Paint shops that coat car bodies and large housings need a six-axis painting robot arm. It carries a spray gun or a rotary bell through long, even strokes, so that nobody has to work in solvent vapour. It stands on the booth floor and must work both ahead of itself and behind. The gun has to reach into openings, so its paint and air hoses must not snag, whip or drip on wet work.

The control cabinet stands outside the booth. Existing gun and bell adaptors must fit: ten M5 screws on a 100 mm circle, a 5 mm pin and a 114 mm spigot.

The maker is a robot builder with a general machine shop. Simple patterns and fixtures are affordable, but no tool that needs thousands of pieces to pay. Two fitters with one crane build each arm.

| Need | Target or limit |
|---|---|
| Output | 120 a year |
| Payload | 15 kg |
| Load moments about the wrist axes | 70, 55 and 7 N m |
| Reach to the wrist | 2,800 mm |
| Top speeds, lightly loaded | 160°/s on the three main axes; 450, 540 and 600°/s at the wrist |
| Swing about the vertical | at least ±140° |
| Arm's swing | level ahead, over the top, to level behind |
| Gun's tilt off the forearm's line | 0 to 100° |
| Hose bundle to the gun | 60 mm across |
| Repeatability | ±0.5 mm |
| Footprint | 800 × 650 mm |
| Mass | 590 kg |
| Supply | three-phase 220 V, 8 kVA |
| Surroundings | solvent vapour in normal work (zone 1, IEC 60079); IP65 |

---

**What stretching out costs**

The worst static case is the arm level at full reach. I split the 2,800 mm into two links of 1,400. With estimated masses, the moment about the shoulder is 50 × 0.6 + 12 × 1.4 + 63 × 1.42 + 22 × 2.05 + 26 × 2.75 + 15 × 3.3, with the tool's centre as far out as the wrist's 55 N m allow: about 300 kg m, or 2,950 N m. The elbow holds about 780 N m. These two figures govern most of the arm.

A parallel linkage could drive the forearm from the shoulder and keep the elbow's motor off the arm. But it reaches its dead point when the links line up, which is exactly full reach. So each joint gets its own drive, and the upper arm hangs on one side of the shoulder, where it can pass over the top.

The upper arm is an A356 casting. In iron its 50 kg would become about 133, which adds 83 × 0.6 × 9.81 = 490 N m. The shoulder drive has only 180 to spare. The arm is a box with 8 mm walls, about 316 deep and 185 wide, with a section modulus near 670,000 mm³. The drive's 7,800 N m peak gives 12 MPa there. The weak place is the edge of the 30 mm thick reducer seat, where swivelling bends the wall, so the seat tapers out over 150 mm into the side walls. The stress left there, and its fatigue, must be worked out before release.

**Three main drives**

Axes 1 and 2 share one set: a 4.4 kW servo motor, a 24-tooth pinion on a 96-tooth gear, and a hollow cycloidal reducer of 35.6 to 1, 142 to 1 in all. At 160°/s the motor turns 3,800 rpm of its 4,500. Its 28.4 N m gives 4,040 N m before losses; the reducer is rated 3,136, and I allow 3,130 against the 2,950 needed. On axis 1 the stretched arm's inertia is about 600 kg m², so the peak torque gives 13 rad/s².

Axis 3 has a 2 kW motor and 147 to 1, and gives 980 N m against 780. Its motor lies behind the elbow axis and offsets some of the forearm's weight. The reducers' own main bearings carry the links, and their moment ratings are a condition of purchase.

All three reducers are hollow, so the cables run through the joints. The shoulder housing is grey iron; base, elbow, forearm and the three deep covers are A356. All are sand-cast: at 120 a year, patterns pay and dies don't. That asks for draft, cored rooms and machining stock on the seats.

**Keeping vapour from the motors**

Six flameproof motors would work, but four of their heavy cases would hang on the arm. I use ordinary servo motors in rooms purged with air at about 3 kPa. Air enters at the elbow, flows back through the arm and the hollow joints, and leaves under the base. A pressure switch and a flow switch cut the drives if it fails. Covers close on 3 mm sponge gaskets, squeezed to 2 mm by steel spacers.

**A hose through three turning joints**

Hoses outside the wrist would snag in the openings that the gun must enter. They run in an open trough cast into the forearm, then through a 70 mm bore in the wrist.

The wrist axes meet at an angle. At 45° the gun tilts 2 × 45 = 90°, short of the 100 asked. At 60° it reaches 120°. The two bends lie 115.5 mm apart, so a single hose's centre line can keep a radius of 57.75 / tan 30° = 100 mm.

Motors in the wrist would crowd this bore. The three wrist gearmotors weigh 10 kg together, and moving them out by about 1.05 m would also take 103 N m of the shoulder's spare 180. They stay at the elbow, with the motors in its purged room, and three 25 × 2 steel tube shafts run down the forearm. At the gearhead's 40 N m peak a tube sees 40,000 / 1,540 = 26 MPa. Crowned splines at both ends take up misalignment and the growth of the aluminium.

The first shaft turns an internal ring gear, 60 to 1 from the motor. The other two turn nested sleeves, 40 to 1, and bevel gears lead on round the bends. The motors' 1.91 N m gives 115 N m on the roll and 76 on the other two before losses. I allow 100, 66 and, by a current limit, 30, against 70, 55 and 7.

Slim crossed roller bearings carry the joints. Tool and wrist together put about 115 N m on the roll bearing. Doubled for acceleration, that is 2 × 230 / 0.158 = 2.9 kN on its rollers, or 3.6 kN with the radial load, against 20.6 kN static. The gears are 16MnCr5, hobbed or milled and case-hardened, except the ring, which is broached 42CrMo4. Shims set the bevel gears' mesh. Liners with PTFE seals keep grease and hoses apart.

**Cables and stops**

Besides the base's earth wire, nine lines rise from one connector under the base. Three end in the shoulder and six go on to the elbow. These six are held only at the connector and three clamps, and twist over long lengths: 160° / 0.99 m = 162°/m, 130 / 1.55 = 84 and 160 / 0.77 = 208, in lines made for 360.

Axis 1 ends at a replaceable steel pin that has to bend before its boss on the base breaks. It bends at 355 × 7,650 = 2.7 kN m, or 100 kN at 27 mm over the boss. At the mouth of the 89 mm deep hole this presses with 100,000 / (36 × 89) × (4 + 6 × 27 / 89) = 182 MPa. A wall of 18 mm would be pulled as hard, and with 323 MPa by the time the pin's steel reaches 630; A356 bears some 230. So the wall is 36 mm thick, which halves these to 91 and 161 MPa on average. But at the bore so thick a ring sees 1.25 times the pressure, 228 and 404 MPa, so the boss still needs a wide steel bush or a deeper hole. As the pin tilts, the push slides down toward the boss, so a pin has to be bent on the first base as a trial.

Axes 2 and 3 meet polyurethane buffers. At the shoulder's peak torque its buffer takes 7,800 / 0.251 = 31 kN, and about 40 with the arm's weight on top, so each lug has a 14 mm buttress down to the swivel flange.

**Building and servicing it**

The fitters bolt the first reducer into the shoulder, lower it on the base, add the second reducer and the motors, then hang the upper arm and elbow by crane. Wrist drives, forearm and shafts follow. The wrist is built and shimmed on the bench, slides onto the shafts' splines, and is held by four M8 screws from the front and two from the rear. It comes off the same way. Covers open onto motors, boards and carrier screws.

**Check against the brief**

- Output: patterns and fixtures suit 120 a year. Whether the shop has the hours for an arm every two working days isn't shown and has to be planned.
- Payload and reach: reach is met, 2 × 1,400 = 2,800 mm. Payload isn't shown: 15 kg there takes 94% of the shoulder's rating, on estimated masses. The moment has to be worked out from weighed parts, and the arm lightened if it's over. The main bearings' moment rating is still to be confirmed with the reducers' maker.
- Wrist moments: met one axis at a time, 100, 66 and 30 N m. The sleeves' torques also react on the roll, in the worst sense 70 + 55 = 125 N m against its 100. If these can coincide, the roll needs a stronger drive; combined loads are to be tested.
- Speeds: met one axis at a time under light load. Lifting the stretched arm, 4.4 kW allows 4,400 / 2,950 = 1.5 rad/s, or 85°/s before losses. Turning the roll also turns the other two shafts, and turning the bend also turns the flange's, so in the worst sense the wrist speeds may add up to only 900°/s at 6,000 rpm. The controller must hold both limits.
- Swing: met, ±160°.
- Over the top: met, 20° past level each way on a floor. The last 20° at each end of the joint's range need a pedestal or a wall.
- Gun's tilt: met, 120°.
- Gun and bell adaptors: met, ten M5 on a 100 mm circle, a 5 mm pin hole and a 114 mm spigot.
- Hose bundle: met for size, 70 mm clear. At the mitred bends a full 60 mm bundle can cut the corner by only 35 / cos 30° − 30 = 10 mm, which brings its radius down to about 70 mm. Hose life in bending and twist is to be tested. The hoses and their clamps aren't modelled, so snagging, whipping and dripping are open too.
- Repeatability: to be tested. Play in the bend's spur and bevel meshes alone is 0.15 / 54 + 0.05 / 72 rad, which moves the flange face 0.3 mm at its 88 mm lever, and a tool's centre 374 mm off the axis 1.3 mm. Where the load changes sides that is too much, so these meshes need less play or a preload.
- Footprint: met, 693 × 544 mm.
- Mass: missed by 10 kg and more. The pieces add up to about 586 kg; an iron base would add some 85. The harness weighs about 4 kg. Round their gears the three gear cases have room for 2 × 5.7 + 1.3 = 12.7 litres, and nine tenths full of grease, at 0.9 kg a litre, they take about 10 kg. That makes 586 + 4 + 10 = 600 kg, and the grease inside the reducers and the wrist and the stronger stops named below come on top. Where the castings can give up this weight has to be worked out, and the model doesn't have it yet. All this rests on estimates, so the first arm has to be weighed. The A356 base has about two thirds of an iron one's stiffness under the whole arm, and how far it gives there has to be worked out too.
- Supply: to be tested. The motors' ratings add up to 12.6 kW, so the controller must limit their sum to 8 kVA.
- Zone 1 and IP65: to be tested and certified.

Three weak spots remain. The buffers of axes 2 and 3 bear the drives' peak torque, not a crash at full speed, which the controller's limits must prevent. Should these fail, a lug could break and the arm swing on. Before release both axes need stops and lugs that hold the loaded arm from full speed. The model doesn't have these yet. Axis 1 falls short too: at 160°/s the stretched arm brings 600 × 2.79² / 2 = 2.3 kJ, and its pin is laid out for 2, so pin and boss must grow. Thin rims and walls of the castings may hold small voids, and so may the stop pin's boss, which is cast solid and 108 mm across, so the first ones should be radiographed. And the outer sleeve's threads must stay soft while its teeth are hardened, which needs a hardness check on the first pieces.

design.py (build123d, millimetres) builds the pieces and their assembly, and ends with product, the parts list, where each made piece names the folder of its shop programs. Its other words: bodies: what moves as one, the first standing still; joins: how the copies of a body hold; joints: a tree, each at 0 in the pose drawn; couples: gears, screws, belts and cables; cables: drawn only; order: each copy with the way it comes from, and how far; show: about six seconds of the product at work; stands: false if it is held, hung or bolted down; mounted: what a wall, door or bench holds; yearly: how many are made in a year; spec: the ratings, loads, sizes and flows of such a product; drives: what moves each axis; tools: tool points with their payload; tolerances: datums, sizes and fits that matter, by piece. Part 1 of 5:

FILE: design.py
"""Six-axis painting robot with a hollow wrist: 15 kg payload, 2800 mm reach."""
import functools
import math
from collections import defaultdict
from typing import NamedTuple

from build123d import *


# ---------------------------------------------------------------- axes and pose
SWIVEL_Z = 416  # output face of the axis 1 reducer
SHOULDER_Z = 835  # axis 2 over the floor
UPPER_ARM, FOREARM = 1400, 1400
ARM_Y = 290  # output face of the axis 2 reducer, beside axis 1
ARM_TOP_Y = 245  # output face of the axis 3 reducer
FOREARM_Y = 76  # axis 4 beside axis 1
BEND_ANGLE, BEND_LENGTH = 60, 115.5  # axis 5 against axes 4 and 6, and its length between them
POSE_2, POSE_3, POSE_4, POSE_5 = 127, 3, 30, 30
DRAFT = 1
GASKET, GASKET_GAP = 3, 2  # sponge sheet, and the thickness of the spacers that the covers' screws clamp
SPACERS = {6: (6.4, 12), 8: (8.4, 15)}  # by screw: bore, outside; they sit captive in the gaskets' holes, which are 0.5 smaller
O_RING, THIN_O_RING = (3, 2.3, 4), (2, 1.55, 2.65)  # cord, depth and width of the groove
LEAD_IN, FIT = 0.5, 0.02  # chamfers, and what a spigot's radius is under its seat's
WIDE_FIT = 0.05  # the same in large seats, H8/f7
DIAMOND = (2.5, 3.3, 4.01)  # a flange's second dowel is a diamond pin, which only clocks it: width of its two lands, radius of its ridges and of its p6 shank
DOWEL_SHANK, DOWEL_L, DOWEL_ROOM = 10, {"Root": 35, "Tip": 18}, 0.5  # the length that is pressed in, the whole length, and the room at each end: blind holes keep them in
SEAL_LEAD = 3  # length of the 30 degree lead-in over which an O-ring enters a bore
SPRING_PINS = {3: (12, 0.6, 6.32), 8: (40, 1.5, 42.76)}  # ISO 8752 by diameter: length, wall, kN in double shear

# metric screws: pitch, clearance hole, head diameter, counterbore diameter
PITCH = {3: 0.5, 4: 0.7, 5: 0.8, 6: 1, 8: 1.25, 10: 1.5, 12: 1.75, 16: 2}
CLEAR = {3: 3.4, 4: 4.5, 5: 5.5, 6: 6.6, 8: 9, 10: 11, 12: 13.5, 16: 17.5, 20: 22}
HEAD = {3: 5.5, 4: 7, 5: 8.5, 6: 10, 8: 13, 10: 16, 12: 18, 16: 24}
SINK = {4: 8, 5: 10, 6: 11}
KEYS = {5: (5, 20, 3, 2.3), 6: (6, 18, 3.5, 2.8), 10: (8, 25, 5, 3.3)}  # DIN 6885 by width: height, length, depth in shaft and in hub
WASHERS = {10: (10.5, 20, 2), 16: (17, 30, 3)}  # ISO 7089: bore, outside, thickness
G_QUARTER, G_HALF = (13.16, 1.337), (20.96, 1.814)  # G1/4 and G1/2 ports: major diameter and pitch


class Drive(NamedTuple):
    """A main joint: radii about its axis, and levels z from the carrier's output face toward the motor."""
    carrier_r: float
    bore_r: float
    height: float
    case_r: float
    flange_r: float
    flange_z: tuple
    case_screws: tuple  # thread, count, radius, length
    carrier_screws: tuple
    seat: float  # wall under the carrier
    sleeve_r: tuple  # input sleeve: bore, pilot, flange
    gear_screws: tuple
    module: float
    teeth: tuple  # pinion, centre gear
    gear_z: tuple
    pinion_z: tuple
    tube_r: tuple  # guide tube: bore, outside, flange
    tube_screws: tuple
    seal: tuple  # shaft seal: outer radius, width
    drum_r: float
    floor_z: tuple  # underside, as-cast top, machined motor face
    frame: float  # motor flange, square
    motor: tuple  # body radius, length, flange thickness
    spigot_r: float
    motor_screws: tuple
    shaft: tuple  # radius, key width
    washer: tuple  # on the motor's shaft: thread, outer radius, thickness, bore, standard
    ratio: float

    @property
    def centres(self):
        return self.module * sum(self.teeth) / 2


# hollow cycloidal reducers of size 320 and 100, with 180 and 130 frame motors
LARGE = Drive(carrier_r=150, bore_r=60, height=100, case_r=185, flange_r=220, flange_z=(42, 62), case_screws=(16, 16, 202, 45),
              carrier_screws=(16, 12, 125, 55), seat=30, sleeve_r=(50, 55, 75), gear_screws=(8, 8, 65, 25), module=2.5, teeth=(24, 96),
              gear_z=(118, 143), pinion_z=(116, 146), tube_r=(41, 45, 76), tube_screws=(6, 4, 68, 16), seal=(55, 12), drum_r=221,
              floor_z=(150, 163, 170), frame=180, motor=(85, 270, 18), spigot_r=57.15, motor_screws=(12, 4, 100, 35), shaft=(16, 10),
              washer=(12, 18.5, 3, 13, "ISO7093"), ratio=35.6)
SMALL = Drive(carrier_r=90, bore_r=38, height=66, case_r=107.5, flange_r=130, flange_z=(30, 44), case_screws=(10, 12, 119, 35),
              carrier_screws=(10, 12, 74, 40), seat=22, sleeve_r=(32, 36, 52), gear_screws=(6, 8, 44, 20), module=2, teeth=(22, 88),
              gear_z=(80, 98), pinion_z=(78, 101), tube_r=(26, 30, 52), tube_screws=(5, 4, 45, 16), seal=(40, 8), drum_r=136,
              floor_z=(105, 118, 120), frame=130, motor=(62, 230, 12), spigot_r=55, motor_screws=(8, 4, 72.5, 25), shaft=(11, 6),
              washer=(8, 14, 3, 9, "ISO7094"), ratio=36.75)
PILOT, SPIGOT, MOTOR_PILOT = 5, 16, 4  # depth of the carrier's and the case's seat, length of the motor's spigot
MOTOR_SEAT = MOTOR_PILOT + O_RING[1]  # the spigot presses an O-ring on the seat's floor
TUBE_FLANGE, TUBE_PILOT = 6, 10  # of the guide tubes
CASE_PIN_TURN, CARRIER_PIN_TURN, GREASE_TURN = 180, 90, 90  # where a reducer's two flanges are pinned, and where old grease leaves it
EARTH_R, EARTH_STUD = 98, (5, 7, 18)  # an earth stud stands on each side of a main joint: thread, its length, height
EARTH_TURNS = {1: (225, 190), 2: (180, 250), 3: (180, 0)}  # their angles on the case's and on the carrier's side
MOTOR_1_TURN, MOTOR_2_TURN = -35, 200  # where the motors stand about their joints
HATCH_R, HATCH_RIM = 148, 176  # round openings over the screws of the large carriers
# Axis 1 ends at a steel pin that has to bend before its boss breaks, and is then changed: it takes 2 kJ. Axes 2 and 3 end at buffers that bear the drives' peak torque
STOP_PIN_X, STOP_PIN_R, STOP_PIN_Z, STOP_PIN_FLANGE = -252, 18, (336, 425, 476), (33, 8)  # levels: under and on its boss, its top; flange: radius, thickness
STOP_SLEEVE, STOP_BOSS_R, SWIVEL_DOG = (28, 50), 54, (228, 261, 44)  # sleeve: radius, length; dog: from and to its radius, half its width
ARM_BUFFER, ELBOW_BUFFER = (25, 30, 10, 18), (17.5, 20, 8, 10)  # radius, length, stud and its length
ARM_STOP, ELBOW_STOP = (132.5, 251, 30), (162, 160, 15)  # degrees from mid-range at which a dog lies flat on its buffer, their radius, half the dog's width
ARM_STOP_Y, MASTER_PIN = 257, 6  # a main axis is at zero when a pin of this size enters both of its mastering holes
BRACKET_T, BRACKET_W, BRACKET_H, BRACKET_FOOT = 2, 56, 62, (82, 104)  # harness bracket
BUNDLE_R, BUSH_R = 15.2, (22, 26)  # the lines to the elbow, packed close; the split rubber bushes round them: groove, rim
BUSH_BORES = {"Harness clamp": 14, "Harness guide": 20}  # a clamp squeezes the bundle, and the guide lets it turn
CLIP_R, CLIP_BAND, CLIP_REACH, CLIP_AT = (4.3, 7), (12, 1.2), 14, (-40, 660)  # P-clip DIN 3016 for 9: closed bore, outside; width, thickness; screw to cable; x and z of its screw
ARM_CLAMP_X = 1208  # where the upper arm holds the harness, ahead of its loop to axis 3
GROMMET_R, GROMMET_X = (3, 4.5, 7), 38  # the grommet that a bonding wire slides in: bore, groove, rim; and its place on the bracket
BOARD, BOARD_HOLES, STANDOFF, CELL_HOLDER = (100, 60, 1.6), (92, 52), 8, (-12, 14)  # junction board

# ---------------------------------------------------------------- base
BASE_H, BASE_HALF, BASE_REAR, BASE_NOSE, BASE_WALL = 412, 272, -425, 268, 10
BASE_WEB, BASE_LEG, BASE_TOE, BASE_FOOT = 195, 68, 164, 27  # inside of the side webs, front of the legs, tip and thickness of the feet
SKIRT_Z = (240, 272)  # underside of the round skirt at the legs and at the front
SKIRT_ROOM_X = BASE_LEG + 4  # where the room inside the skirt begins
POCKET_X, POCKET_TOP, POCKET_ROUND = (-409, 36), 393, 185
HAUNCH_WALL, HAUNCH_ARCH, HAUNCH_FILLET = 16, 22, 8  # the haunches over the legs are cored from the skirt: their side walls, the arch under them, inside corners
SLOT = (-248, 96, 180, 66)  # x, z, length, height
REAR_WINDOW = (290, 250, 190)  # width, height, z
CHAMBER_Z, CHAMBER_WALL = 300, 17  # floor and wall of the purged room under the seat
ANCHOR_Y, ANCHOR_X, WALL_HOLE_Z = 240, (-350, -200, -45, 128), (64, 208, 330)
CONNECTOR_PLATE_T, CONNECTOR_R, CONNECTOR_FLANGE, PURGE_PORTS = 15, 45, 110, (105, (100, 280))  # ports: radius, angles

# ---------------------------------------------------------------- shoulder
SHOULDER_HALF, SHOULDER_Y, SHOULDER_WALL = 273, (-260, 130), 7
SHOULDER_BOTTOM, SHOULDER_EAVE, SHOULDER_TOP, SHOULDER_RIDGE = 508, 912, 1094, 105
SHOULDER_FLANGE_R = 265
SADDLE, SADDLE_ROOM, SADDLE_WALL = [(200, 570), (100, 650)], [(165, 570), (165, 585, 6), (90, 645)], 10  # between the two drums: half of its outline and of its core's
COVER_CREASE, COVER_TOP_Y, COVER_FLAT, COVER_BEVEL_Y = 785, -80, 218, -190
SEAM_Z, SEAM_LEAN, SEAM_RIM = 556, 33.5, 20  # the cover's slanted joint face
COVER_GROOVE = (14, 55)  # the groove for the lowest screws: floor over the seam, width along it
COVER_WALL, COVER_POCKET = 6, 30
COVER_SIDE_SCREWS = [(254, 170, 0), (254, 290, 0), (212, 455, 30), (122, 578, 45)]  # across, up the seam, way the pocket opens
COVER_LOW_SCREWS = [(72, 38), (195, 38)]
SEAM_OPENING = [(242, 66, 60), (242, 380, 120), (73, 610, 70)]
SEAM_GASKET = [(215, 2, 4), (266, 126, 30), (270, 426, 170), (103, 642, 110)]
SIDE_PADS, SIDE_PAD = (556, 802), (160, 42, 8)
LIFT_BLOCK, EYE_BOLT = (226, 1012, 122), (200, 82)  # x, top, back; x and y of its thread
SIDE_PAD_Y = (-45, 55)  # of the threads in each pad
THREAD_BOSS_R = {12: 12, 16: 18}  # by thread: the bosses behind the side pads and the lifting blocks

# ---------------------------------------------------------------- upper arm: x from axis 2 to axis 3
ARM_HUB_R, ARM_HALF, ARM_TAPER, ARM_WALL = 210, 158, 4.5, 8
ARM_FAR, ARM_PARTING, ARM_CRANK = 470, 318, (570, 1050)
ARM_RING_R, ARM_RING_Y, ARM_TOP_RING_R, ARM_TOP_RING_Y = 225, 252, 139, 217
HUB_COVER_T, HUB_SEAT_Y = 5, 474
ARM_RIM_Y, ARM_RIM_HALF, ARM_RIM_FROM, ARM_COVER_H, ARM_COVER_LIP = 498, 150, 1040, 66, 18
ARM_PADS, ARM_PAD = ((395, 190), (1190, 171)), (52, 300, 400)  # (x, height) of each; length, from and to y

# ---------------------------------------------------------------- elbow and forearm: x along axis 4 from axis 3
ELBOW_X, ELBOW_HALF, ELBOW_SEAM, ELBOW_WALL, ELBOW_RIM = (-260, 340), 170, -112, 7, 24
ELBOW_BEVEL = (60, 142)  # the edges toward the upper arm are bevelled from this y to this half height
ELBOW_REAR_BEVEL = (-30, -152)  # and the rear edge from this y to this x
ELBOW_FACE_Y, ELBOW_FACE_X, ELBOW_FACE_HALF = -296, (-242, 316), 142
HOSE_PAD = (-171, 11, 38, 8)  # on the elbow cover: x, half its width and length, height
ELBOW_BOSS_R, ELBOW_BOSS_H, ELBOW_POCKET_Y, ELBOW_COVER_WALL = 114, 11, -136, 7
BOX_X, BOX_Y, BOX_HALF = (-112, 152), -278, 232
ACCESS_HOLE, ACCESS_PLATE = (150, 84), (190, 124, 8)
MOTOR_PLATE_T, ROOT_FLANGE_T = 16, 16
ROOT_X = ELBOW_X[1] + MOTOR_PLATE_T
TIP_X, TIP_FLANGE_T, TIP_FLANGE_R, FOREARM_WALL = 1150, 14, 115, 6
ROOT_SECTION, TIP_SECTION = (-94, 146, 22, 108, 48), (-39, 108, 48, 100, 42)  # open side y, half depth, bevel from y, back y, half back
FOREARM_TIES, FOREARM_TIE_W = (218, 388), 36  # across the open side
PANEL_T, PANEL_X, PANEL_SCREWS_X = 6, (20, 780), (60, 243, 426, 609, 745)
WINDOWS_END, TROUGH_LAND = 730, 10  # along the panel; and the face beside the trough that the panel seals on
TROUGH_R, TROUGH_WALL, TROUGH_FLARE, TROUGH_STRAIGHT, TROUGH_RUN_OUT = 40, 6, 8, 980, 200
TROUGH_MOUTH = (447, 50, 47, 46)  # in the panel: where it starts, half its width there and at the tip, corner radius
FOREARM_PADS = (480, 990)  # pads for paint valves and pump

# ---------------------------------------------------------------- wrist: z along each axis from where two axes meet
WRIST_BORE_R, LINER_WALL, LINER_PLAY = 35, 2, 0.5
KNUCKLE_R, KNUCKLE_Z, KNUCKLE_SWELL = (87, 76), 42, 16  # first housing: outside and room, where they leave the joint faces, bulge of its back
SPUR_MODULE, PINION_TEETH, SLEEVE_TEETH, RING_TEETH = 1.5, 18, 72, 108
SHAFT_R = SPUR_MODULE * (PINION_TEETH + SLEEVE_TEETH) / 2  # drive shafts from axis 4
SHAFT_TURN = {4: 0, 5: 90, 6: 270}
GEAR_Z = {4: (-114, -99), 5: (-134, -120), 6: (-152, -138)}
PINION_Z = {4: (-116, -100), 5: (-135, -119), 6: (-153, -137)}
BEVEL_5, BEVEL_6 = (50, 62, 72), (40, 47, 55)  # teeth, pitch radius at the small and at the large end
BACKLASH, WRIST_BACKLASH = 0.15, 0.06  # of the spur gears in the main joints and in the wrist, whose pinions are crowned and honed
RING_BACKLASH = 0.12  # of the roll's inside mesh: the ring is hardened after broaching, and the warm carrier moves the pinion into it
SLEEVE_BACKLASH = 0.15  # of the sleeves' spur meshes as hobbed: the sleeves grow and go out of round in the quench
BEVEL_DEPTH, BEVEL_BACKLASH = (0.8, 1.1), 0.05  # stub teeth: addendum and dedendum in modules; the pairs are lapped together after hardening
SHIM = 0.5  # shims are picked from 0.3 to 0.7, and the middle one is drawn
BEVEL_WEB, SMALL_BEVEL_BACK = 6, -38
RING_W = 8  # width of the slim crossed roller bearings
BEARING_90, BEARING_120, BEARING_150 = (45, 53), (60, 68), (75, 83)
BEARING_6004, BEARING_4904 = (10, 21, 12), (12.5, 18.5, 17)  # ball and needle bearing: bore and outside radius, width
NEEDLE_PRESS = 0.02  # what the radius of a needle bearing's seat, P7 in aluminium, is under its ring's
ROLL_BEARING_Z, SLEEVE_BEARING_Z, INNER_BEARING_Z, BEND_BEARING_Z = -84, -65.5, -54, 56
SHOULDER_IN, SHOULDER_OUT = 3, 2.5  # how far a shoulder laps a bearing's inner and outer ring
NIP = 0.2  # a clamped ring stands this far out of its seat
CLAMP_RING_T = 4
BORE_SEAL = (40.75, 50, 3.2)  # groove of a seal on the liners: its radius, how far from where two axes meet, its width
CARRIER_Z, CARRIER_R, CARRIER_BOSS_R = (TIP_X - FOREARM, -230, -160), 111, 26
COLLAR_R, COLLAR_BORE_R = (118, 114, 97), 95  # at the rear, the middle and the front
WRIST_SCREWS = (105, (30, 105), -168, 14)  # four hold the wrist from the front: radius, angles on each side, floor and width of their scallops
RETAINER_T, RETAINER_PILOT, RETAINER_R, WRIST_SEAL_W = 10, 2, 90, 5
ROLL_FACE_Z, ROLL_FLANGE_T, ROLL_FLANGE_R, ROLL_PILOT_R = -54, 11, 91, 78
BEND_FACE_Z, BEND_DISC_T, BEND_PILOT_R = 75, 12, 62
NOSE_Z, NOSE_R, NOSE_PILOT_R = (70, 82), 70, 59.5
FLANGE_R, FLANGE_Z, FLANGE_RECESS = 57, (83, 102), (42, 7)  # recess: radius, depth
MARK_W, MARK_DEPTH = 4, 1  # a wrist axis is at zero when a blade lies in both of its notches
GEARHEAD_RATIO, GEARHEAD_R, GEARHEAD_L, WRIST_MOTOR_L = 10, 28, 60, 162
SPLINE, SPLINE_PLAY = (18, 1), 0.02  # teeth and module on the tails of gearheads and pinions; they are crowned and greased, and bear half a degree of tilt
TAIL_R, TAIL = (7.5, 9.9, 4.5), (10, 14, 5)  # a tail's radii and lengths: neck, teeth, and the cone that finds the shaft
TAIL_L, WRIST_KEY = sum(TAIL), 5
SHAFT_END_R, SHAFT_TUBE, SHAFT_LAP = 15, (25, 2), 20
SHAFT_X, SHAFT_PLAY = (ELBOW_X[1] + GEARHEAD_L + 4, TIP_X - 5), 1  # a drive shaft floats between two shoulders, with this play at each


# ================================================================ sketch and feature helpers
def sin(degrees):
    return math.sin(math.radians(degrees))


def cos(degrees):
    return math.cos(math.radians(degrees))


def tan(degrees):
    return math.tan(math.radians(degrees))


def polar(r, angle):
    return (r * cos(angle), r * sin(angle))


def bolt_circle(count, r, first=None):
    """Evenly spaced points; unless told otherwise they straddle the x axis."""
    first = 180 / count if first is None else first
    return [polar(r, first + k * 360 / count) for k in range(count)]


def both_sides(points):
    """The points and their mirror images in the x axis, in the order of an outline; a third figure is kept."""
    return [*points, *((x, -y, *rest) for x, y, *rest in reversed(points))]


def left_and_right(points):
    return [*points, *((-x, y, *rest) for x, y, *rest in reversed(points))]


def outline(*corners):
    """A face through corners (x, y) or (x, y, corner radius)."""
    points = [Vector(c[0], c[1]) for c in corners]
    edges, ends = [], []
    for k, (p, corner) in enumerate(zip(points, corners)):
        radius = corner[2] if len(corner) > 2 else 0
        back, on = (points[k - 1] - p).normalized(), (points[(k + 1) % len(points)] - p).normalized()
        half = math.acos(max(-1, min(1, back.dot(on)))) / 2
        ends.append((p + back * radius / math.tan(half), p + on * radius / math.tan(half)) if radius else (p, p))
        if radius:
            edges.append(Edge.make_three_point_arc(ends[k][0], p + (back + on).normalized() * radius * (1 / math.sin(half) - 1), ends[k][1]))
    edges += [Edge.make_line(a[1], b[0]) for a, b in zip(ends, ends[1:] + ends[:1]) if (a[1] - b[0]).length > 1e-6]
    face = Face(Wire.combine(edges, 1e-5)[0])
    return face if face.normal_at().Z > 0 else -face


def rectangle(x0, x1, y0, y1, r=0):
    (x0, x1), (y0, y1) = sorted((x0, x1)), sorted((y0, y1))
    return outline((x0, y0, r), (x1, y0, r), (x1, y1, r), (x0, y1, r))


def disc(r, at=(0, 0)):
    return Pos(*at) * Face(Wire.make_circle(r))


def inset(face, by):
    """The face with its edge moved inward; a negative figure moves it outward."""
    moved = Face(face.outer_wire().offset_2d(-by, Kind.INTERSECTION)) if by else face
    return moved if moved.normal_at().Z > 0 else -moved


def notch(x, y, angle, r, reach=70, corner=3):
    """A screw pocket, round about (x, y) and open toward the angle."""
    return Pos(x, y) * Rot(0, 0, angle) * outline((-r, -r, r), (reach, -r, corner), (reach, r, corner), (-r, r, r))


def side(y):
    """The plane at y, seen from -y: its x is x and its y is z."""
    return Plane.XZ.offset(-y)


def across(x):
    """The plane at x: its x is y and its y is z."""
    return Plane.YZ.offset(x)


def pad(plane, face, z0, z1, draft=0, mode=Mode.ADD):
    """Extrudes a sketch between two levels of a plane; with draft it narrows toward z1."""
    if draft < 0:
        face, z0, z1, draft = inset(face, abs(z1 - z0) * tan(draft)), z1, z0, -draft
    if draft:
        solid = Solid.extrude_taper(face, (0, 0, abs(z1 - z0)), draft)
        add(plane.offset(z0).location * (solid if z1 > z0 else solid.mirror(Plane.XY)), mode=mode)
    else:
        extrude(plane.offset(z0).location * face, z1 - z0, dir=plane.z_dir, mode=mode)


def half_section(profile, chamfer_by=0):
    """The face of a profile [(r, z) or (r, z, radius), ...], its square outside corners chamfered."""
    points = [Vector(p[0], p[1]) for p in profile]
    hand = sum(a.cross(b).Z for a, b in zip(points, points[1:] + points[:1]))
    corners = []
    for k, p in enumerate(points):
        back, on = points[k - 1] - p, points[(k + 1) % len(points)] - p
        square = abs(back.normalized().dot(on.normalized())) < 0.2 and on.cross(back).Z * hand > 0
        if chamfer_by and square and p.X > 0 and len(profile[k]) == 2 and min(back.length, on.length) > 2.9 * chamfer_by:
            corners += [tuple(p + way.normalized() * chamfer_by)[:2] for way in (back, on)]
        else:
            corners.append(profile[k])
    return outline(*corners)


def turn(profile, plane=Plane.XY, mode=Mode.ADD, chamfer_by=0):
    """Revolves a profile about the plane's normal."""
    revolve(plane.location * Plane.XZ.location * half_section(profile, chamfer_by), Axis(plane.origin, plane.z_dir), mode=mode)


def ring(r0, r1, z0, z1):
    return [(r0, z0), (r1, z0), (r1, z1), (r0, z1)]


def drafted_ring(r0, r1, z0, z1, draft=1.5):
    """A ring that narrows from z0 to z1 on both flanks."""
    lean = abs(z1 - z0) * tan(draft)
    return [(r0, z0), (r1, z0), (r1 - lean, z1), (r0 + lean * (r0 > 0), z1)]


def seat(r, mouth, floor, for_seal=0):
    """The room of a bored seat, with its lead-in: at 45 degrees, or so long at 30 degrees for a seal."""
    way = math.copysign(for_seal or LEAD_IN, floor - mouth)
    return [(0, mouth), (r + (for_seal * tan(30) or LEAD_IN), mouth), (r, mouth + way), (r, floor), (0, floor)]


class Holes(NamedTuple):
    """A pattern of like holes, from level `mouth` to level `end` along a plane's normal."""
    plane: Plane
    at: list
    mouth: float
    end: float
    d: float  # the hole's diameter, or the thread's
    kind: str = "through"  # "through", "blind", "tapped" (blind), "tapped through", "reamed" (blind) or "reamed through"
    sink: tuple = (0, 0)  # counterbore: diameter, depth
    fine: float = 0  # pitch, if not the coarse one

    @property
    def pitch(self):
        return self.fine or PITCH[self.d]

    @property
    def drill(self):
        if "tapped" not in self.kind:
            return self.d - 0.2 * ("reamed" in self.kind)
        core = self.d - self.pitch + 0.02
        return round(core, 1) if core < 13 else round(2 * core) / 2

    @property
    def depth(self):
        return abs(self.end - self.mouth)

    @property
    def drilled_depth(self):
        return self.depth + {"tapped": 2 * self.pitch if self.kind == "tapped" else 0, "reamed": 0.5}.get(self.kind, 0)

    def mouths(self, deeper=0):
        """A place at each mouth, with +z out of the hole."""
        flip = Rot(180 * (self.end > self.mouth), 0, 0)
        return [self.plane.location * Pos(x, y, self.mouth) * flip * Pos(0, 0, -deeper) for x, y in self.at]

    @property
    def seats(self):
        """Where the screws' heads bear."""
        return self.mouths(self.sink[1])

    @property
    def threads(self):
        return [{"male": False, "d": self.d, "pitch": self.pitch, "from": list(a.position), "to": list(b.position)}
                for a, b in zip(self.mouths(), self.mouths(self.depth))]


def drill(*patterns):
    """Cuts the holes; a blind one ends in the point of a 140 degree drill."""
    tools = []
    for holes in patterns:
        r, (sink_d, sunk), deep = holes.d / 2, holes.sink, holes.drilled_depth
        profile = [(0, 0), *([(sink_d / 2, 0), (sink_d / 2, -sunk), (r, -sunk)] if sunk else [(r, 0)]), (r, -holes.depth)]
        if "through" in holes.kind:
            profile += [(0, -holes.depth)]
        else:
            profile += [(holes.drill / 2, -holes.depth), (holes.drill / 2, -deep)] * (holes.kind != "blind") + [(0, -deep - holes.drill / 2 * tan(20))]
        tool = Solid.revolve(Plane.XZ * outline(*profile), 360, Axis.Z)
        tools += [place * tool for place in holes.mouths()]
    add(tools, mode=Mode.SUBTRACT)


def pin_holes(plane, at, face, way, d):
    """For spring pins that stand half their length in a joint face."""
    return Holes(plane, at, face, face + way * (SPRING_PINS[d][0] / 2 + 1), d, "blind")


class Mark(NamedTuple):
    """A zero notch on a plane's +y side, from radius r outward, between a face and its floor."""
    plane: Plane
    r: float
    face: float
    floor: float


def zero_notch(mark):
    pad(mark.plane, notch(0, mark.r + MARK_W / 2, 90, MARK_W / 2, 20, 0), mark.face, mark.floor, mode=Mode.SUBTRACT)


def turned(profile, *holes, grooves=(), mark=None):
    with BuildPart() as piece:
        turn(profile, chamfer_by=LEAD_IN)
        for levels in grooves:
            turn(ring(0, BORE_SEAL[0], *levels), mode=Mode.SUBTRACT)
        if holes:
            drill(*holes)
        if mark:
            zero_notch(mark)
    return piece.part


def sunk(size, depth=None):
    return (SINK[size], depth or size + 0.4)


def involute(teeth, module, r, thinner):
    """Half the angle that a 20 degree tooth takes at radius r."""
    base = teeth * module / 2 * cos(20)
    roll = math.acos(min(1, base / r))
    return math.degrees((math.pi * module / 2 - thinner) / (teeth * module) + tan(20) - math.radians(20) - math.tan(roll) + roll)


def gear_outline(teeth, module, addendum, dedendum, thinner):
    """A spur gear with a tooth on +x."""
    pitch_r = teeth * module / 2
    root, tip = pitch_r - dedendum * module, pitch_r + addendum * module
    start = max(root, pitch_r * cos(20))
    flank = [(r, involute(teeth, module, r, thinner)) for r in (start, (start + tip) / 2, tip)]
    foot, step, edges = flank[0][1], 360 / teeth, []
    for k in range(teeth):
        at = k * step
        for way in (-1, 1):
            edges.append(Edge.make_three_point_arc(*(polar(r, at + way * half) for r, half in flank)))
            if start > root:
                edges.append(Edge.make_line(polar(root, at + way * foot), polar(start, at + way * foot)))
        edges.append(Edge.make_three_point_arc(*(polar(tip, at + way * flank[2][1]) for way in (-1, 0, 1))))
        edges.append(Edge.make_three_point_arc(polar(root, at + foot), polar(root, at + step / 2), polar(root, at + step - foot)))
    return Face(Wire.combine(edges, 1e-5)[0])


def hob(teeth, module, z0, z1, backlash=BACKLASH):
    """Cuts the tooth gaps into a blank; each of two mates gives half the backlash."""
    pad(Plane.XY, disc(module * (teeth / 2 + 2)).cut(gear_outline(teeth, module, 1.1, 1.25, backlash / 2)), z0, z1, mode=Mode.SUBTRACT)


def inside_teeth(teeth, module, backlash):
    """What a broach leaves open, with a gap on +x."""
    return gear_outline(teeth, module, 1.25, 1, -backlash / 2)


# ================================================================ frames
JOINT_1 = Plane((0, 0, SWIVEL_Z), polar(1, MOTOR_1_TURN), (0, 0, 1))  # in the shoulder, with x toward the motor
JOINT_2 = Plane((0, ARM_Y, SHOULDER_Z), (cos(MOTOR_2_TURN), 0, sin(MOTOR_2_TURN)), (0, -1, 0))
JOINT_3 = Plane((0, ARM_TOP_Y - FOREARM_Y, 0), (-1, 0, 0), (0, -1, 0))  # in the elbow
SEAT_1 = Plane.XY.offset(SWIVEL_Z)  # the carriers' seats: in the base, and at both ends of the upper arm
SEAT_2 = side(ARM_Y)
SEAT_3 = Plane((UPPER_ARM, ARM_TOP_Y, 0), (1, 0, 0), (0, -1, 0))
SEAM = Plane((0, SHOULDER_Y[0], SEAM_Z), (1, 0, 0), (0, -cos(SEAM_LEAN), sin(SEAM_LEAN)))
PANEL_SLOPE = math.degrees(math.atan2(TIP_SECTION[0] - ROOT_SECTION[0], TIP_X - ROOT_X))
PANEL = Plane((ROOT_X, ROOT_SECTION[0], 0), (cos(PANEL_SLOPE), sin(PANEL_SLOPE), 0), (sin(PANEL_SLOPE), -cos(PANEL_SLOPE), 0))
AXIS_5 = Plane(Rot(BEND_ANGLE, 0, 0))  # in the first wrist housing
AXIS_6 = Plane(Pos(0, 0, BEND_LENGTH) * Rot(-BEND_ANGLE, 0, 0))  # from axis 5
AXIS_5_AHEAD = Plane(AXIS_6.location.inverse())  # axis 5 in the second wrist housing
FLIP = Rot(180, 0, 0)
SHAFTS_AT = {axis: polar(SHAFT_R, angle) for axis, angle in SHAFT_TURN.items()}


def within(plane, place):
    return Plane(plane.location * place)


# ================================================================ what the three main joints share
def screw_circle(screws):
    return bolt_circle(screws[1], screws[2])


def motor_bolts(j):
    return [(j.centres + x, y) for x, y in screw_circle(j.motor_screws)]


def motor_pad(j):
    """The machined pad under the motor and round the shaft seal."""
    half, hub = j.frame / 2 + 2, j.seal[0] + 8
    near, far = j.centres - half, j.centres + half
    return outline(*both_sides([(-hub, -hub, hub), (near - 20, -hub, 12), (near, -half, 12), (far, -half, 24)]))


def gear_case(plane, j, stock, clear_of=Mode.ADD):
    """Drum, floor and motor pad of a joint; subtracted, they stay standing in a room."""
    turn(ring(0, j.drum_r, j.flange_z[1] - stock, j.floor_z[1]), plane, clear_of)
    pad(plane, motor_pad(j), j.floor_z[0], j.floor_z[2] + stock, mode=clear_of)


def gear_room(plane, j, stock):
    """The cored room for a reducer's spigot and its gears, with the ways for guide tube and pinion."""
    face, past_threads, wide = j.flange_z[1], j.flange_z[1] + j.case_screws[3] - 5, j.drum_r - 9
    turn([(0, face - 20), (j.case_r - stock, face - 20), (j.case_r - stock, face + SPIGOT), (j.case_r + 2, face + SPIGOT), (j.case_r + 2, past_threads),
          (wide, past_threads + 10, 5), (wide, j.floor_z[0], 6), (j.tube_r[1] + 3, j.floor_z[0]), (j.tube_r[1] + 3, j.floor_z[2] + 10), (0, j.floor_z[2] + 10)], plane)
    pad(plane, disc(j.module * (j.teeth[0] / 2 + 1) + 4, (j.centres, 0)), face + SPIGOT + 2, j.floor_z[2] + 10)


def bore_gear_case(plane, j):
    face = j.floor_z[2]
    turn(seat(j.case_r, j.flange_z[1], j.flange_z[1] + SPIGOT, SEAL_LEAD), plane, Mode.SUBTRACT)
    turn(seat(j.seal[0], face, face - j.seal[1]), plane, Mode.SUBTRACT)
    turn(seat(j.spigot_r, face, face - MOTOR_SEAT), within(plane, Pos(j.centres, 0)), Mode.SUBTRACT)


def case_threads(plane, j):
    size, _, _, length = j.case_screws
    return Holes(plane, screw_circle(j.case_screws), j.flange_z[1], j.flange_z[0] + length + 2 * PITCH[size], size, "tapped")


def case_pin(plane, j):
    return pin_holes(plane, [polar(j.case_screws[2], CASE_PIN_TURN)], j.flange_z[1], 1, 8)


def carrier_pin(plane, j):
    return pin_holes(plane, [polar(j.carrier_screws[2], CARRIER_PIN_TURN)], 0, 1, 8)


def carrier_pin_hole(plane, j):
    return Holes(plane, carrier_pin(plane, j).at, -j.seat, 0, 8)


def motor_threads(plane, j):
    return Holes(plane, motor_bolts(j), j.floor_z[2], j.floor_z[0], j.motor_screws[0], "tapped through")


def carrier_holes(plane, j):
    return Holes(plane, screw_circle(j.carrier_screws), -j.seat, 0, CLEAR[j.carrier_screws[0]])


def screw_land(j):
    """Radii of the faced ring under the washers of the carrier's screws."""
    size, _, r, _ = j.carrier_screws
    return r - WASHERS[size][1] / 2 - 1, r + WASHERS[size][1] / 2 + 1


def carrier_groove_r(j):
    """The middle of the O-ring's groove in a carrier's seat, outside the screws."""
    return j.carrier_r - 5.5


def bore_carrier_seat(plane, j):
    (_, depth, width), r = O_RING, carrier_groove_r(j)
    turn(seat(j.carrier_r, PILOT, 0), plane, Mode.SUBTRACT)
    turn(ring(r - width / 2, r + width / 2, -depth, 0), plane, Mode.SUBTRACT)


def carrier_seat_room(plane, j, stock):
    """The carrier's pilot recess and the way for the guide tube's flange."""
    turn([(0, -j.seat - 10), (j.tube_r[2] + 3, -j.seat - 10), (j.tube_r[2] + 3, stock), (j.carrier_r - stock, stock),
          (j.carrier_r - stock, PILOT + 2), (0, PILOT + 2)], plane)


BRACKET_BOLTS = [(sum(BRACKET_FOOT) / 2 + 3, y) for y in (-15, 15)]
HATCH_BOLTS = bolt_circle(8, (HATCH_R + HATCH_RIM) / 2)
BOARD_BOLTS = [(x * BOARD_HOLES[0] / 2, y * BOARD_HOLES[1] / 2) for x in (-1, 1) for y in (-1, 1)]


def bracket_foot(plane, level, angle, hanging=False):
    """The plane that a harness bracket stands on."""
    return within(plane, Pos(0, 0, level) * Rot(0, 0, angle) * Rot(180 * hanging, 0, 0))


def bracket_threads(foot):
    return Holes(foot, BRACKET_BOLTS, 0, -7.5, 5, "tapped")


def blind_thread(at, normal, size, depth):
    return Holes(Plane(at, z_dir=normal), [(0, 0)], 0, -depth, size, "tapped")


def buffer_thread(at, normal, buffer):
    return blind_thread(at, normal, buffer[2], buffer[3] + 2)


def mastering_hole(at, normal, depth, kind="reamed through"):
    return Holes(Plane(at, z_dir=normal), [(0, 0)], 0, -depth, MASTER_PIN, kind)


def grease_port(at, normal, wall):
    return Holes(Plane(at, z_dir=normal), [(0, 0)], 0, -wall, 8, "tapped through", fine=1)


def grease_outlet(j):
    """In the rim of a reducer's flange. It is opened while grease is pumped into the gear case, which flushes the old grease out through the whole reducer."""
    return grease_port((*polar(j.flange_r, GREASE_TURN), sum(j.flange_z) / 2), (*polar(1, GREASE_TURN), 0), 10)


def earth_thread(plane, level, way, angle):
    """Its mouth is left bare of paint."""
    return Holes(plane, [polar(EARTH_R, angle)], level, level + way * (EARTH_STUD[1] + 1.2), EARTH_STUD[0], "tapped")


MAIN_JOINTS = {1: (JOINT_1, SEAT_1, LARGE), 2: (JOINT_2, SEAT_2, LARGE), 3: (JOINT_3, SEAT_3, SMALL)}
CASE_EARTH = {axis: earth_thread(case, j.floor_z[1], -1, EARTH_TURNS[axis][0]) for axis, (case, _, j) in MAIN_JOINTS.items()}
CARRIER_EARTH = {axis: earth_thread(carrier, -j.seat, 1, EARTH_TURNS[axis][1]) for axis, (_, carrier, j) in MAIN_JOINTS.items()}

# ================================================================ base
STOP_PIN = Plane((STOP_PIN_X, 0, 0))
STOP_PIN_BOLTS, MASTER_1 = [(0, way * 26) for way in (-1, 1)], (245, 25)
BASE_CARRIER_HOLES = carrier_holes(SEAT_1, LARGE)
ANCHOR_HOLES = Holes(Plane.XY, both_sides([(x, ANCHOR_Y) for x in ANCHOR_X]), 0, BASE_FOOT + 12, CLEAR[20])
WALL_HOLES = Holes(across(BASE_REAR), left_and_right([(ANCHOR_Y, z) for z in WALL_HOLE_Z]), 0, POCKET_X[0] - BASE_REAR + 8, CLEAR[20])
CHAMBER_THREADS = Holes(Plane.XY, HATCH_BOLTS, CHAMBER_Z, CHAMBER_Z + 12.5, 6, "tapped")
STOP_PIN_SEAT = Holes(STOP_PIN, [(0, 0)], STOP_PIN_Z[1], STOP_PIN_Z[0], 2 * STOP_PIN_R)
STOP_PIN_THREADS = Holes(STOP_PIN, STOP_PIN_BOLTS, STOP_PIN_Z[0], STOP_PIN_Z[0] + 14, 6, "tapped")
STOP_PIN_HOLES = Holes(Plane.XY, STOP_PIN_BOLTS, STOP_PIN_Z[0] - STOP_PIN_FLANGE[1], STOP_PIN_Z[0], CLEAR[6])
STOP_PIN_PROFILE = [(0, STOP_PIN_HOLES.mouth), (STOP_PIN_FLANGE[0], STOP_PIN_HOLES.mouth), (STOP_PIN_FLANGE[0], STOP_PIN_Z[0]), (STOP_PIN_R - 0.1, STOP_PIN_Z[0]),
                    (STOP_PIN_R - 0.1, STOP_PIN_Z[2] - 4), (STOP_PIN_R - 2, STOP_PIN_Z[2]), (0, STOP_PIN_Z[2])]
BASE_MASTERING = mastering_hole((*MASTER_1, BASE_H), (0, 0, 1), BASE_WALL + 3)


def base_plan(wall=0):
    """Seen from above: straight sides and the round nose."""
    y, x = BASE_HALF - wall, BASE_LEG - wall / 2
    corners = [(x, -y), (BASE_REAR - 20, -y), (BASE_REAR - 20, y), (x, y)]
    return Face(Wire([*Wire.make_polygon(corners, close=False).edges(), Edge.make_three_point_arc((x, y), (BASE_NOSE - wall, 0), (x, -y))]))


@functools.cache
def base_body(stock=0):
    lean = BASE_HALF * tan(DRAFT)  # what the draft takes off at the sides
    profile = outline((BASE_REAR - 10, -10), (BASE_TOE + lean, -10), (BASE_TOE + lean, BASE_FOOT + lean, 8), (BASE_LEG - 3, BASE_FOOT + lean, 32),
                      (BASE_LEG - 3, SKIRT_Z[0] - 6, 70), (BASE_NOSE + 20, SKIRT_Z[1] + 4), (BASE_NOSE + 20, BASE_H), (BASE_REAR - 10, BASE_H))
    pocket = outline((POCKET_X[0], BASE_FOOT, 26), (POCKET_X[1], BASE_FOOT, 26), (POCKET_X[1], POCKET_TOP, POCKET_ROUND), (POCKET_X[0], POCKET_TOP, 30))
    with BuildPart() as plan:
        pad(Plane.XY, base_plan(), -20, BASE_H + 10)
        pad(Plane.XY, rectangle(0, BASE_TOE + 20, -BASE_HALF, BASE_HALF), -20, 110)
    with BuildPart() as body:
        for way in (-1, 1):
            pad(side(0), profile, 0, way * (BASE_HALF + 1), DRAFT)
        add(plan.part, mode=Mode.INTERSECT)
        for way in (-1, 1):
            pad(side(0), pocket, way * (BASE_HALF + 1), way * (BASE_WEB + BASE_WALL), 1.5, Mode.SUBTRACT)
        fillet([e for f in faces().filter_by(Axis.Y) if abs(abs(f.center().Y) - BASE_WEB - BASE_WALL) < 0.01 for e in f.edges()], 6)
        for way in (-1, 1):
            for z in WALL_HOLE_Z:  # bolt pads on the rear flange
                pad(side(0), rectangle(POCKET_X[0] - 6, POCKET_X[0] + 7, z - 24, z + 24, 4), way * (BASE_WEB + 6), way * (BASE_HALF - 3), DRAFT)
        turn(drafted_ring(0, STOP_BOSS_R, BASE_H - 8, STOP_PIN_Z[1]), STOP_PIN)
        turn([(0, BASE_H - 10), (LARGE.case_r + 22, BASE_H - 10), (LARGE.case_r + 20, SWIVEL_Z + PILOT - 3), (LARGE.carrier_r + 8, SWIVEL_Z + PILOT), (0, SWIVEL_Z + PILOT)])
        split(bisect_by=Plane.XY.offset(-stock))
        split(bisect_by=across(BASE_REAR - stock))
    return body.part


def haunch_room(ceiling, way):
    """The hollow between a side pocket's arch and the deck. It is open to the skirt, and the side web runs on past it."""
    centre = (POCKET_X[1] - POCKET_ROUND, POCKET_TOP - POCKET_ROUND)
    with BuildSketch() as section:
        add(rectangle(centre[0], SKIRT_ROOM_X + HAUNCH_FILLET + 1, SKIRT_Z[1], ceiling))
        add(disc(POCKET_ROUND + HAUNCH_ARCH, centre), mode=Mode.SUBTRACT)
        fillet(vertices().sort_by(Axis.X)[:2], 1.5 * HAUNCH_FILLET)
    with BuildPart() as room:
        pad(side(0), section.face(), way * (BASE_WEB + HAUNCH_WALL), way * (BASE_HALF - HAUNCH_WALL))
        fillet(faces().filter_by(Axis.Y).edges(), HAUNCH_FILLET)
    return room.part


@functools.cache
def base_room(stock=0):
    ceiling, seat_z = BASE_H - BASE_WALL - 3, SWIVEL_Z - LARGE.seat
    x, z, length, height = SLOT
    with BuildPart() as room:
        pad(Plane.XY, base_plan(BASE_WALL), SKIRT_Z[0] - 50, ceiling)
        split(bisect_by=across(SKIRT_ROOM_X))
        pad(Plane.XY, rectangle(BASE_REAR + BASE_WALL + 2, BASE_LEG + 10, -BASE_WEB, BASE_WEB, 8), -30, ceiling)
        pad(Plane.XY, rectangle(BASE_LEG - 20, BASE_TOE + 30, -BASE_WEB, BASE_WEB), -30, SKIRT_Z[0] - 20)
        pad(side(0), rectangle(x - length / 2, x + length / 2, z - height / 2, z + height / 2, height / 2 - 5), -BASE_WEB - BASE_WALL - 8, BASE_WEB + BASE_WALL + 8)
        width, height, z = REAR_WINDOW
        pad(across(BASE_REAR), rectangle(-width / 2, width / 2, z - height / 2, z + height / 2, 60), -30, 30)
        # the purged chamber under the seat, and its ribs
        turn([(0, CHAMBER_Z - stock), (HATCH_RIM, CHAMBER_Z - stock), (HATCH_RIM, CHAMBER_Z + 18), (HATCH_R + CHAMBER_WALL, CHAMBER_Z + 26),
              (HATCH_R + CHAMBER_WALL, BASE_H), (0, BASE_H)], mode=Mode.SUBTRACT)
        pad(Plane.XY, rectangle(-5, 5, -BASE_HALF, BASE_HALF), CHAMBER_Z + 30, BASE_H, mode=Mode.SUBTRACT)
        pad(Plane.XY, rectangle(BASE_REAR - 40, BASE_NOSE, -5, 5), CHAMBER_Z + 40, BASE_H, mode=Mode.SUBTRACT)
        turn(ring(0, STOP_BOSS_R, STOP_PIN_Z[0], BASE_H), STOP_PIN, Mode.SUBTRACT)
        pad(STOP_PIN, rectangle(-6, 6, -BASE_HALF, BASE_HALF), STOP_PIN_Z[0] + 12, BASE_H, mode=Mode.SUBTRACT)
        for way in (-1, 1):
            add(haunch_room(ceiling, way))
        turn(ring(0, HATCH_R, CHAMBER_Z - 10, seat_z))
        if stock:
            turn(ring(*screw_land(LARGE), seat_z - stock, seat_z), mode=Mode.SUBTRACT)
        carrier_seat_room(SEAT_1, LARGE, stock)
    return room.part


@functools.cache
def make_base():
    with BuildPart() as base:
        add(base_body())
        add(base_room(), mode=Mode.SUBTRACT)
        bore_carrier_seat(SEAT_1, LARGE)
        drill(BASE_CARRIER_HOLES, carrier_pin_hole(SEAT_1, LARGE), ANCHOR_HOLES, WALL_HOLES, CHAMBER_THREADS, CARRIER_EARTH[1], STOP_PIN_SEAT, STOP_PIN_THREADS, BASE_MASTERING)
    return base.part


@functools.cache
def make_stop_pin():
    return turned(STOP_PIN_PROFILE, STOP_PIN_HOLES)


# ================================================================ shoulder
SHOULDER_DRAFT, SWIVEL_DOG_Z = 1.25, SWIVEL_Z + 13
COVER_POCKETS = [*COVER_SIDE_SCREWS, *((-x, v, 180 - way) for x, v, way in COVER_SIDE_SCREWS)]
COVER_LOW_HOLES = Holes(SEAM, left_and_right(COVER_LOW_SCREWS), COVER_GROOVE[0], GASKET_GAP, CLEAR[8])
COVER_SIDE_HOLES = Holes(SEAM, [(x, v) for x, v, _ in COVER_POCKETS], COVER_POCKET, GASKET_GAP, CLEAR[8])
SEAM_BOLTS = COVER_LOW_HOLES.at + COVER_SIDE_HOLES.at
SEAM_THREADS = Holes(SEAM, SEAM_BOLTS, 0, -13.5, 8, "tapped")
SHOULDER_BRACKET = bracket_foot(JOINT_2, LARGE.floor_z[1], 225)
BOSSED_BOLTS = sorted(motor_bolts(LARGE))[2:]  # on axis 2 the motor's outer screws end blind, in bosses on the back wall
SHOULDER_MOTOR_THREADS = [motor_threads(JOINT_1, LARGE), motor_threads(JOINT_2, LARGE)._replace(at=sorted(motor_bolts(LARGE))[:2]),
                          motor_threads(JOINT_2, LARGE)._replace(at=BOSSED_BOLTS, kind="tapped")]
SHOULDER_BOARD = Plane((-150, 20, SWIVEL_Z + LARGE.floor_z[1]), (0, 1, 0), (0, 0, 1))
SHOULDER_BOARD_THREADS = Holes(SHOULDER_BOARD, BOARD_BOLTS, 0, -7, 3, "tapped")
CLIP_FOOT = within(side(ARM_Y - LARGE.floor_z[1]), Pos(*CLIP_AT))
CLIP_THREAD = Holes(CLIP_FOOT, [(0, 0)], 0, -8.2, 5, "tapped")
ARM_LUGS = {way: Plane((0, ARM_STOP_Y, SHOULDER_Z), (way * sin(ARM_STOP[0]), 0, cos(ARM_STOP[0])), (0, 1, 0)) for way in (-1, 1)}  # x along the arm at its stop
ARM_LUG_FACE, MASTER_2 = ARM_STOP[2] + ARM_BUFFER[1], (151, 272)  # the mastering hole: degrees from the upright arm, y
BUTTRESS_T, BUTTRESS_FILLET = 14, 3  # a rib behind each lug, in line with its buffer
BUTTRESS_ENDS = ((20, 278), (155, 235))  # its head and its foot: how far behind the lug's face, y

SHOULDER_BUFFERS = [buffer_thread(lug.from_local_coords((ARM_STOP[1], way * ARM_LUG_FACE)), lug.z_dir * tan(DRAFT) - lug.y_dir * way, ARM_BUFFER) for way, lug in ARM_LUGS.items()]
SHOULDER_MASTERING = [mastering_hole((*MASTER_1, SWIVEL_DOG_Z), (0, 0, -1), 12, "reamed"),
                      mastering_hole((280 * sin(MASTER_2[0]), MASTER_2[1], SHOULDER_Z + 280 * cos(MASTER_2[0])), (sin(MASTER_2[0]), 0, cos(MASTER_2[0])), 52)]
# two M16 eye bolts lift the folded robot, and fork pockets go on the side pads
LIFT_THREADS = [blind_thread((way * EYE_BOLT[0], EYE_BOLT[1], LIFT_BLOCK[1] - EYE_BOLT[1] * tan(DRAFT)), (0, tan(DRAFT), 1), 16, 30) for way in (-1, 1)]
SIDE_PAD_THREADS = [Holes(across(way * (SHOULDER_HALF + SIDE_PAD[2] - 1.8)), [(y, z) for y in SIDE_PAD_Y for z in SIDE_PADS], 0, -way * 18, 12, "tapped") for way in (-1, 1)]
SHOULDER_GREASE = [grease_port((0, LARGE.drum_r, SWIVEL_Z + 128), (0, 1, 0), 10),
                   grease_port((-LARGE.drum_r - 0.4, 163, SHOULDER_Z), (-1, tan(DRAFT), 0), 11)]


@functools.cache
def shoulder_skin(wall=0):
    """Housing and cover as one shape, or the room inside walls of this thickness."""
    front, back = SHOULDER_Y
    gable = outline(*left_and_right([(SHOULDER_HALF, SHOULDER_BOTTOM, 55), (SHOULDER_HALF, SHOULDER_EAVE, 170), (SHOULDER_RIDGE, SHOULDER_TOP, 110)]))
    flank = outline((front, 450), (back, 450), (back, SHOULDER_TOP + 1), (COVER_TOP_Y, SHOULDER_TOP + 1), (front, COVER_CREASE))
    plan = outline(*left_and_right([(COVER_FLAT - 16, front - 20), (2 * SHOULDER_HALF - COVER_FLAT, 2 * COVER_BEVEL_Y - front), (SHOULDER_HALF + 50, back + 20)]))
    with BuildPart() as skin:
        for y in (front - 1, back + 1):
            pad(side(0), inset(gable, wall), 0, -y, SHOULDER_DRAFT)
        pad(Plane.YZ, inset(flank, wall), -300, 300, mode=Mode.INTERSECT)
        pad(Plane.XY, inset(plan, wall), 440, 1100, mode=Mode.INTERSECT)
        fillet(faces().sort_by(Axis.Y)[-1].edges(), 14 - wall)
    return skin.part


def seam_opening():
    return outline(*left_and_right(SEAM_OPENING))


def saddle(corners, wall=0):
    """Behind the back wall, the wall of the axis 1 drum runs on up to carry the axis 2 drum and its lugs."""
    with BuildPart() as shape:
        pad(side(SHOULDER_Y[1]), outline(*left_and_right(corners)), SHOULDER_WALL / 2 + wall, -LARGE.drum_r / 2, DRAFT)
        turn(ring(0, LARGE.drum_r - wall, 0, SHOULDER_Z - SWIVEL_Z), JOINT_1, Mode.INTERSECT)
    return shape.part


def buttress(way):
    """The rib that takes a buffer's thrust from its lug down to the axis 1 drum and the swivel flange."""
    lug, r = ARM_LUGS[way], ARM_STOP[1]
    head, foot = (Vector(r, way * (ARM_LUG_FACE + behind), y - ARM_STOP_Y) for behind, y in BUTTRESS_ENDS)
    back = within(lug, Plane(head, (1, 0, 0), Vector(way, 0, 0).cross(foot - head)).location)
    with BuildPart() as rib:
        pad(lug, rectangle(r - BUTTRESS_T / 2, r + BUTTRESS_T / 2, head.Y, foot.Y), ARM_BUFFER[0], SHOULDER_Y[1] - ARM_STOP_Y, -DRAFT)
        split(bisect_by=back, keep=Keep.BOTTOM)
        fillet(faces().filter_by(back).edges().sort_by(SortBy.LENGTH)[-2:], BUTTRESS_FILLET + 1)
    return rib.part


@functools.cache
def shoulder_body(stock=0):
    bottom, (length, height, proud) = SWIVEL_Z + LARGE.flange_z[1], SIDE_PAD
    with BuildPart() as pads:  # for transport brackets
        for z in SIDE_PADS:
            shape = outline(*both_sides([(8 - length / 2, 1.5 - height / 2, 18), (0, -height / 2), (8 + length / 2, 1.5 - height / 2, 18)]))
            for way in (-1, 1):
                pad(Plane.YZ, Pos(0, z) * shape, way * (SHOULDER_HALF - 20), way * (SHOULDER_HALF + proud))
        outside = SHOULDER_HALF + proud - 1
        pad(Plane.XY, outline(*left_and_right([(outside - 2, -100), (outside, 0), (outside - 2, 100)])), 0, SHOULDER_TOP, mode=Mode.INTERSECT)
    with BuildPart() as body:
        add(shoulder_skin())
        for way in (-1, 1):
            x, top, back = LIFT_BLOCK
            pad(side(0), rectangle(way * (x - 70), way * x, top - 80, top, 8), 0, -back, DRAFT)
        split(bisect_by=SEAM.offset(stock), keep=Keep.BOTTOM)
        add(pads.part)
        gear_case(JOINT_1, LARGE, stock)
        pad(Plane.YZ, outline((SHOULDER_Y[1], SWIVEL_Z + LARGE.floor_z[1]), (240, SWIVEL_Z + LARGE.floor_z[1] - 3), (240, 600), (SHOULDER_Y[1], 600)),
            -200, 200, mode=Mode.SUBTRACT)
        turn([(LARGE.drum_r - 5, bottom + 2), (SHOULDER_FLANGE_R, bottom + 2), (SHOULDER_FLANGE_R, SHOULDER_BOTTOM + 4, 3), (LARGE.drum_r - 5, SHOULDER_BOTTOM + 12)])
        pad(Plane.XY, rectangle(*SWIVEL_DOG[:2], -SWIVEL_DOG[2], SWIVEL_DOG[2], 5), SWIVEL_DOG_Z, bottom + 10)
        turn(drafted_ring(0, LARGE.drum_r + 1, LARGE.floor_z[1], LARGE.flange_z[1], DRAFT), JOINT_2)
        if stock:
            turn(drafted_ring(0, LARGE.drum_r - 0.8, LARGE.flange_z[1], LARGE.flange_z[1] - stock), JOINT_2)
        for at in BOSSED_BOLTS:
            pad(JOINT_2, disc(15, at), LARGE.floor_z[1], LARGE.floor_z[0] - 10, 3)
        for way, lug in ARM_LUGS.items():  # for the axis 2 buffers, each with a web to the drum
            (_, r, _), face, wall = ARM_STOP, ARM_LUG_FACE, SHOULDER_Y[1] - 4 - ARM_STOP_Y
            shape = outline(*((x, way * y, 4) for x, y in ((r - 27, face), (r + 26, face), (r + 26, face + 16), (r, face + 36), (r - 41, face + 36))[::way]))
            pad(lug, shape, 0, ARM_BUFFER[0], DRAFT)
            pad(lug, shape, 0, wall, -DRAFT)
            pad(lug, outline(*((x, way * y) for x, y in ((r - 46, face + 3), (r - 20, face + 3), (r - 30, face + 33), (r - 60, face + 33))[::way])), -33, wall, -DRAFT)
        add(saddle(SADDLE))
        for way in ARM_LUGS:
            rib = buttress(way)
            add(rib)
            fillet([e for e in edges() if rib.distance_to(e @ 0.5) < 0.001 and is_crease(body.part, e)], BUTTRESS_FILLET)
    return body.part


@functools.cache
def shoulder_room(stock=0):
    bottom = SWIVEL_Z + LARGE.flange_z[1]
    with BuildPart() as room:
        add(shoulder_skin(SHOULDER_WALL))
        split(bisect_by=SEAM.offset(-SEAM_RIM), keep=Keep.BOTTOM)
        pad(SEAM, seam_opening(), -SEAM_RIM - 1, 10)
        turn(ring(0, LARGE.drum_r - 6, LARGE.floor_z[1], LARGE.floor_z[2] + 5), JOINT_2)
        add(saddle(SADDLE_ROOM, SADDLE_WALL))
        for plane in (JOINT_1, JOINT_2):
            gear_case(plane, LARGE, stock, Mode.SUBTRACT)
        for threads in (*LIFT_THREADS, *SIDE_PAD_THREADS):  # bosses keep these threads out of the purged room
            for mouth in threads.mouths():
                turn(ring(0, THREAD_BOSS_R[threads.d], -threads.drilled_depth - 7, 0), Plane(mouth), Mode.SUBTRACT)
        for plane in (JOINT_1, JOINT_2):
            gear_room(plane, LARGE, stock)
    with BuildPart() as relief:  # lightens the swivel flange from below
        turn([(LARGE.drum_r + 2, bottom - 10), (SHOULDER_FLANGE_R - 8, bottom - 10), (SHOULDER_FLANGE_R - 8, SHOULDER_BOTTOM - 4, 6), (LARGE.drum_r + 2, SHOULDER_BOTTOM - 2, 6)])
        pad(Plane.XY, rectangle(0, 300, -SWIVEL_DOG[2] - 8, SWIVEL_DOG[2] + 8), 400, 600, mode=Mode.SUBTRACT)
    return Compound([*room.part.solids(), *relief.part.solids()])


@functools.cache
def make_shoulder_housing():
    with BuildPart() as housing:
        add(shoulder_body())
        add(shoulder_room(), mode=Mode.SUBTRACT)
        for axis, plane in enumerate((JOINT_1, JOINT_2), 1):
            bore_gear_case(plane, LARGE)
            drill(case_threads(plane, LARGE), case_pin(plane, LARGE), CASE_EARTH[axis])
        drill(SEAM_THREADS, *SHOULDER_MOTOR_THREADS, SHOULDER_BOARD_THREADS, bracket_threads(SHOULDER_BRACKET), CLIP_THREAD, *SHOULDER_BUFFERS, *SHOULDER_GREASE)
        drill(*SHOULDER_MASTERING, *LIFT_THREADS, *SIDE_PAD_THREADS)
    return housing.part


def cover_groove(wall=0):
    floor, width = COVER_GROOVE
    return outline((-40, floor - wall), (width + wall, floor - wall, 3 + wall), (width + wall + 3, 120), (-40, 120))


@functools.cache
def shoulder_cover_body(stock=0):
    with BuildPart() as body:
        add(shoulder_skin())
        fillet([e for e in edges() if SEAM.to_local_coords(e.center()).Z > 45 and abs(e.center().Y) > 1 and is_crease(body.part, e)], 7)
        split(bisect_by=SEAM.offset(GASKET_GAP - stock))
        pad(Plane(SEAM.origin, SEAM.y_dir, SEAM.x_dir), cover_groove(), -300, 300, mode=Mode.SUBTRACT)
        for x, v, way in COVER_POCKETS:
            pad(SEAM, notch(x, v, way, 13), COVER_POCKET, 200, -1.5, Mode.SUBTRACT)
    return body.part


def is_crease(solid, edge):
    a, b = (face.normal_at(edge.center()) for face in solid.faces() if any(edge.is_same(e) for e in face.edges()))
    return a.dot(b) < 0.97


@functools.cache
def shoulder_cover_room():
    with BuildPart() as room:
        add(shoulder_skin(COVER_WALL))
        split(bisect_by=SEAM.offset(COVER_GROOVE[0] - 1))
        pad(SEAM, seam_opening(), -10, COVER_GROOVE[0])
        pad(Plane(SEAM.origin, SEAM.y_dir, SEAM.x_dir), cover_groove(COVER_WALL), -300, 300, mode=Mode.SUBTRACT)
        for x, v, way in COVER_POCKETS:
            pad(SEAM, notch(x, v, way, 13 + COVER_WALL - 1), COVER_GROOVE[0] - 2, 200, -1.5, Mode.SUBTRACT)
    return room.part


@functools.cache
def make_shoulder_cover():
    with BuildPart() as cover:
        add(shoulder_cover_body())
        add(shoulder_cover_room(), mode=Mode.SUBTRACT)
        drill(COVER_LOW_HOLES, COVER_SIDE_HOLES)
    return cover.part


# ================================================================ upper arm
ARM_CARRIER_HOLES = [holes(plane, j) for plane, j in ((SEAT_2, LARGE), (SEAT_3, SMALL)) for holes in (carrier_holes, carrier_pin_hole)]
HUB_THREADS = Holes(side(HUB_SEAT_Y), HATCH_BOLTS, 0, 12, 6, "tapped")
ARM_POCKETS = [(x, way * z, way * angle) for way in (-1, 1) for x, z, angle in (
    (UPPER_ARM + 136 * cos(36), 136 * sin(36), 36), (1358, 136, 90), (1188, 136, 90), (ARM_RIM_FROM + 14, 70, 180))]
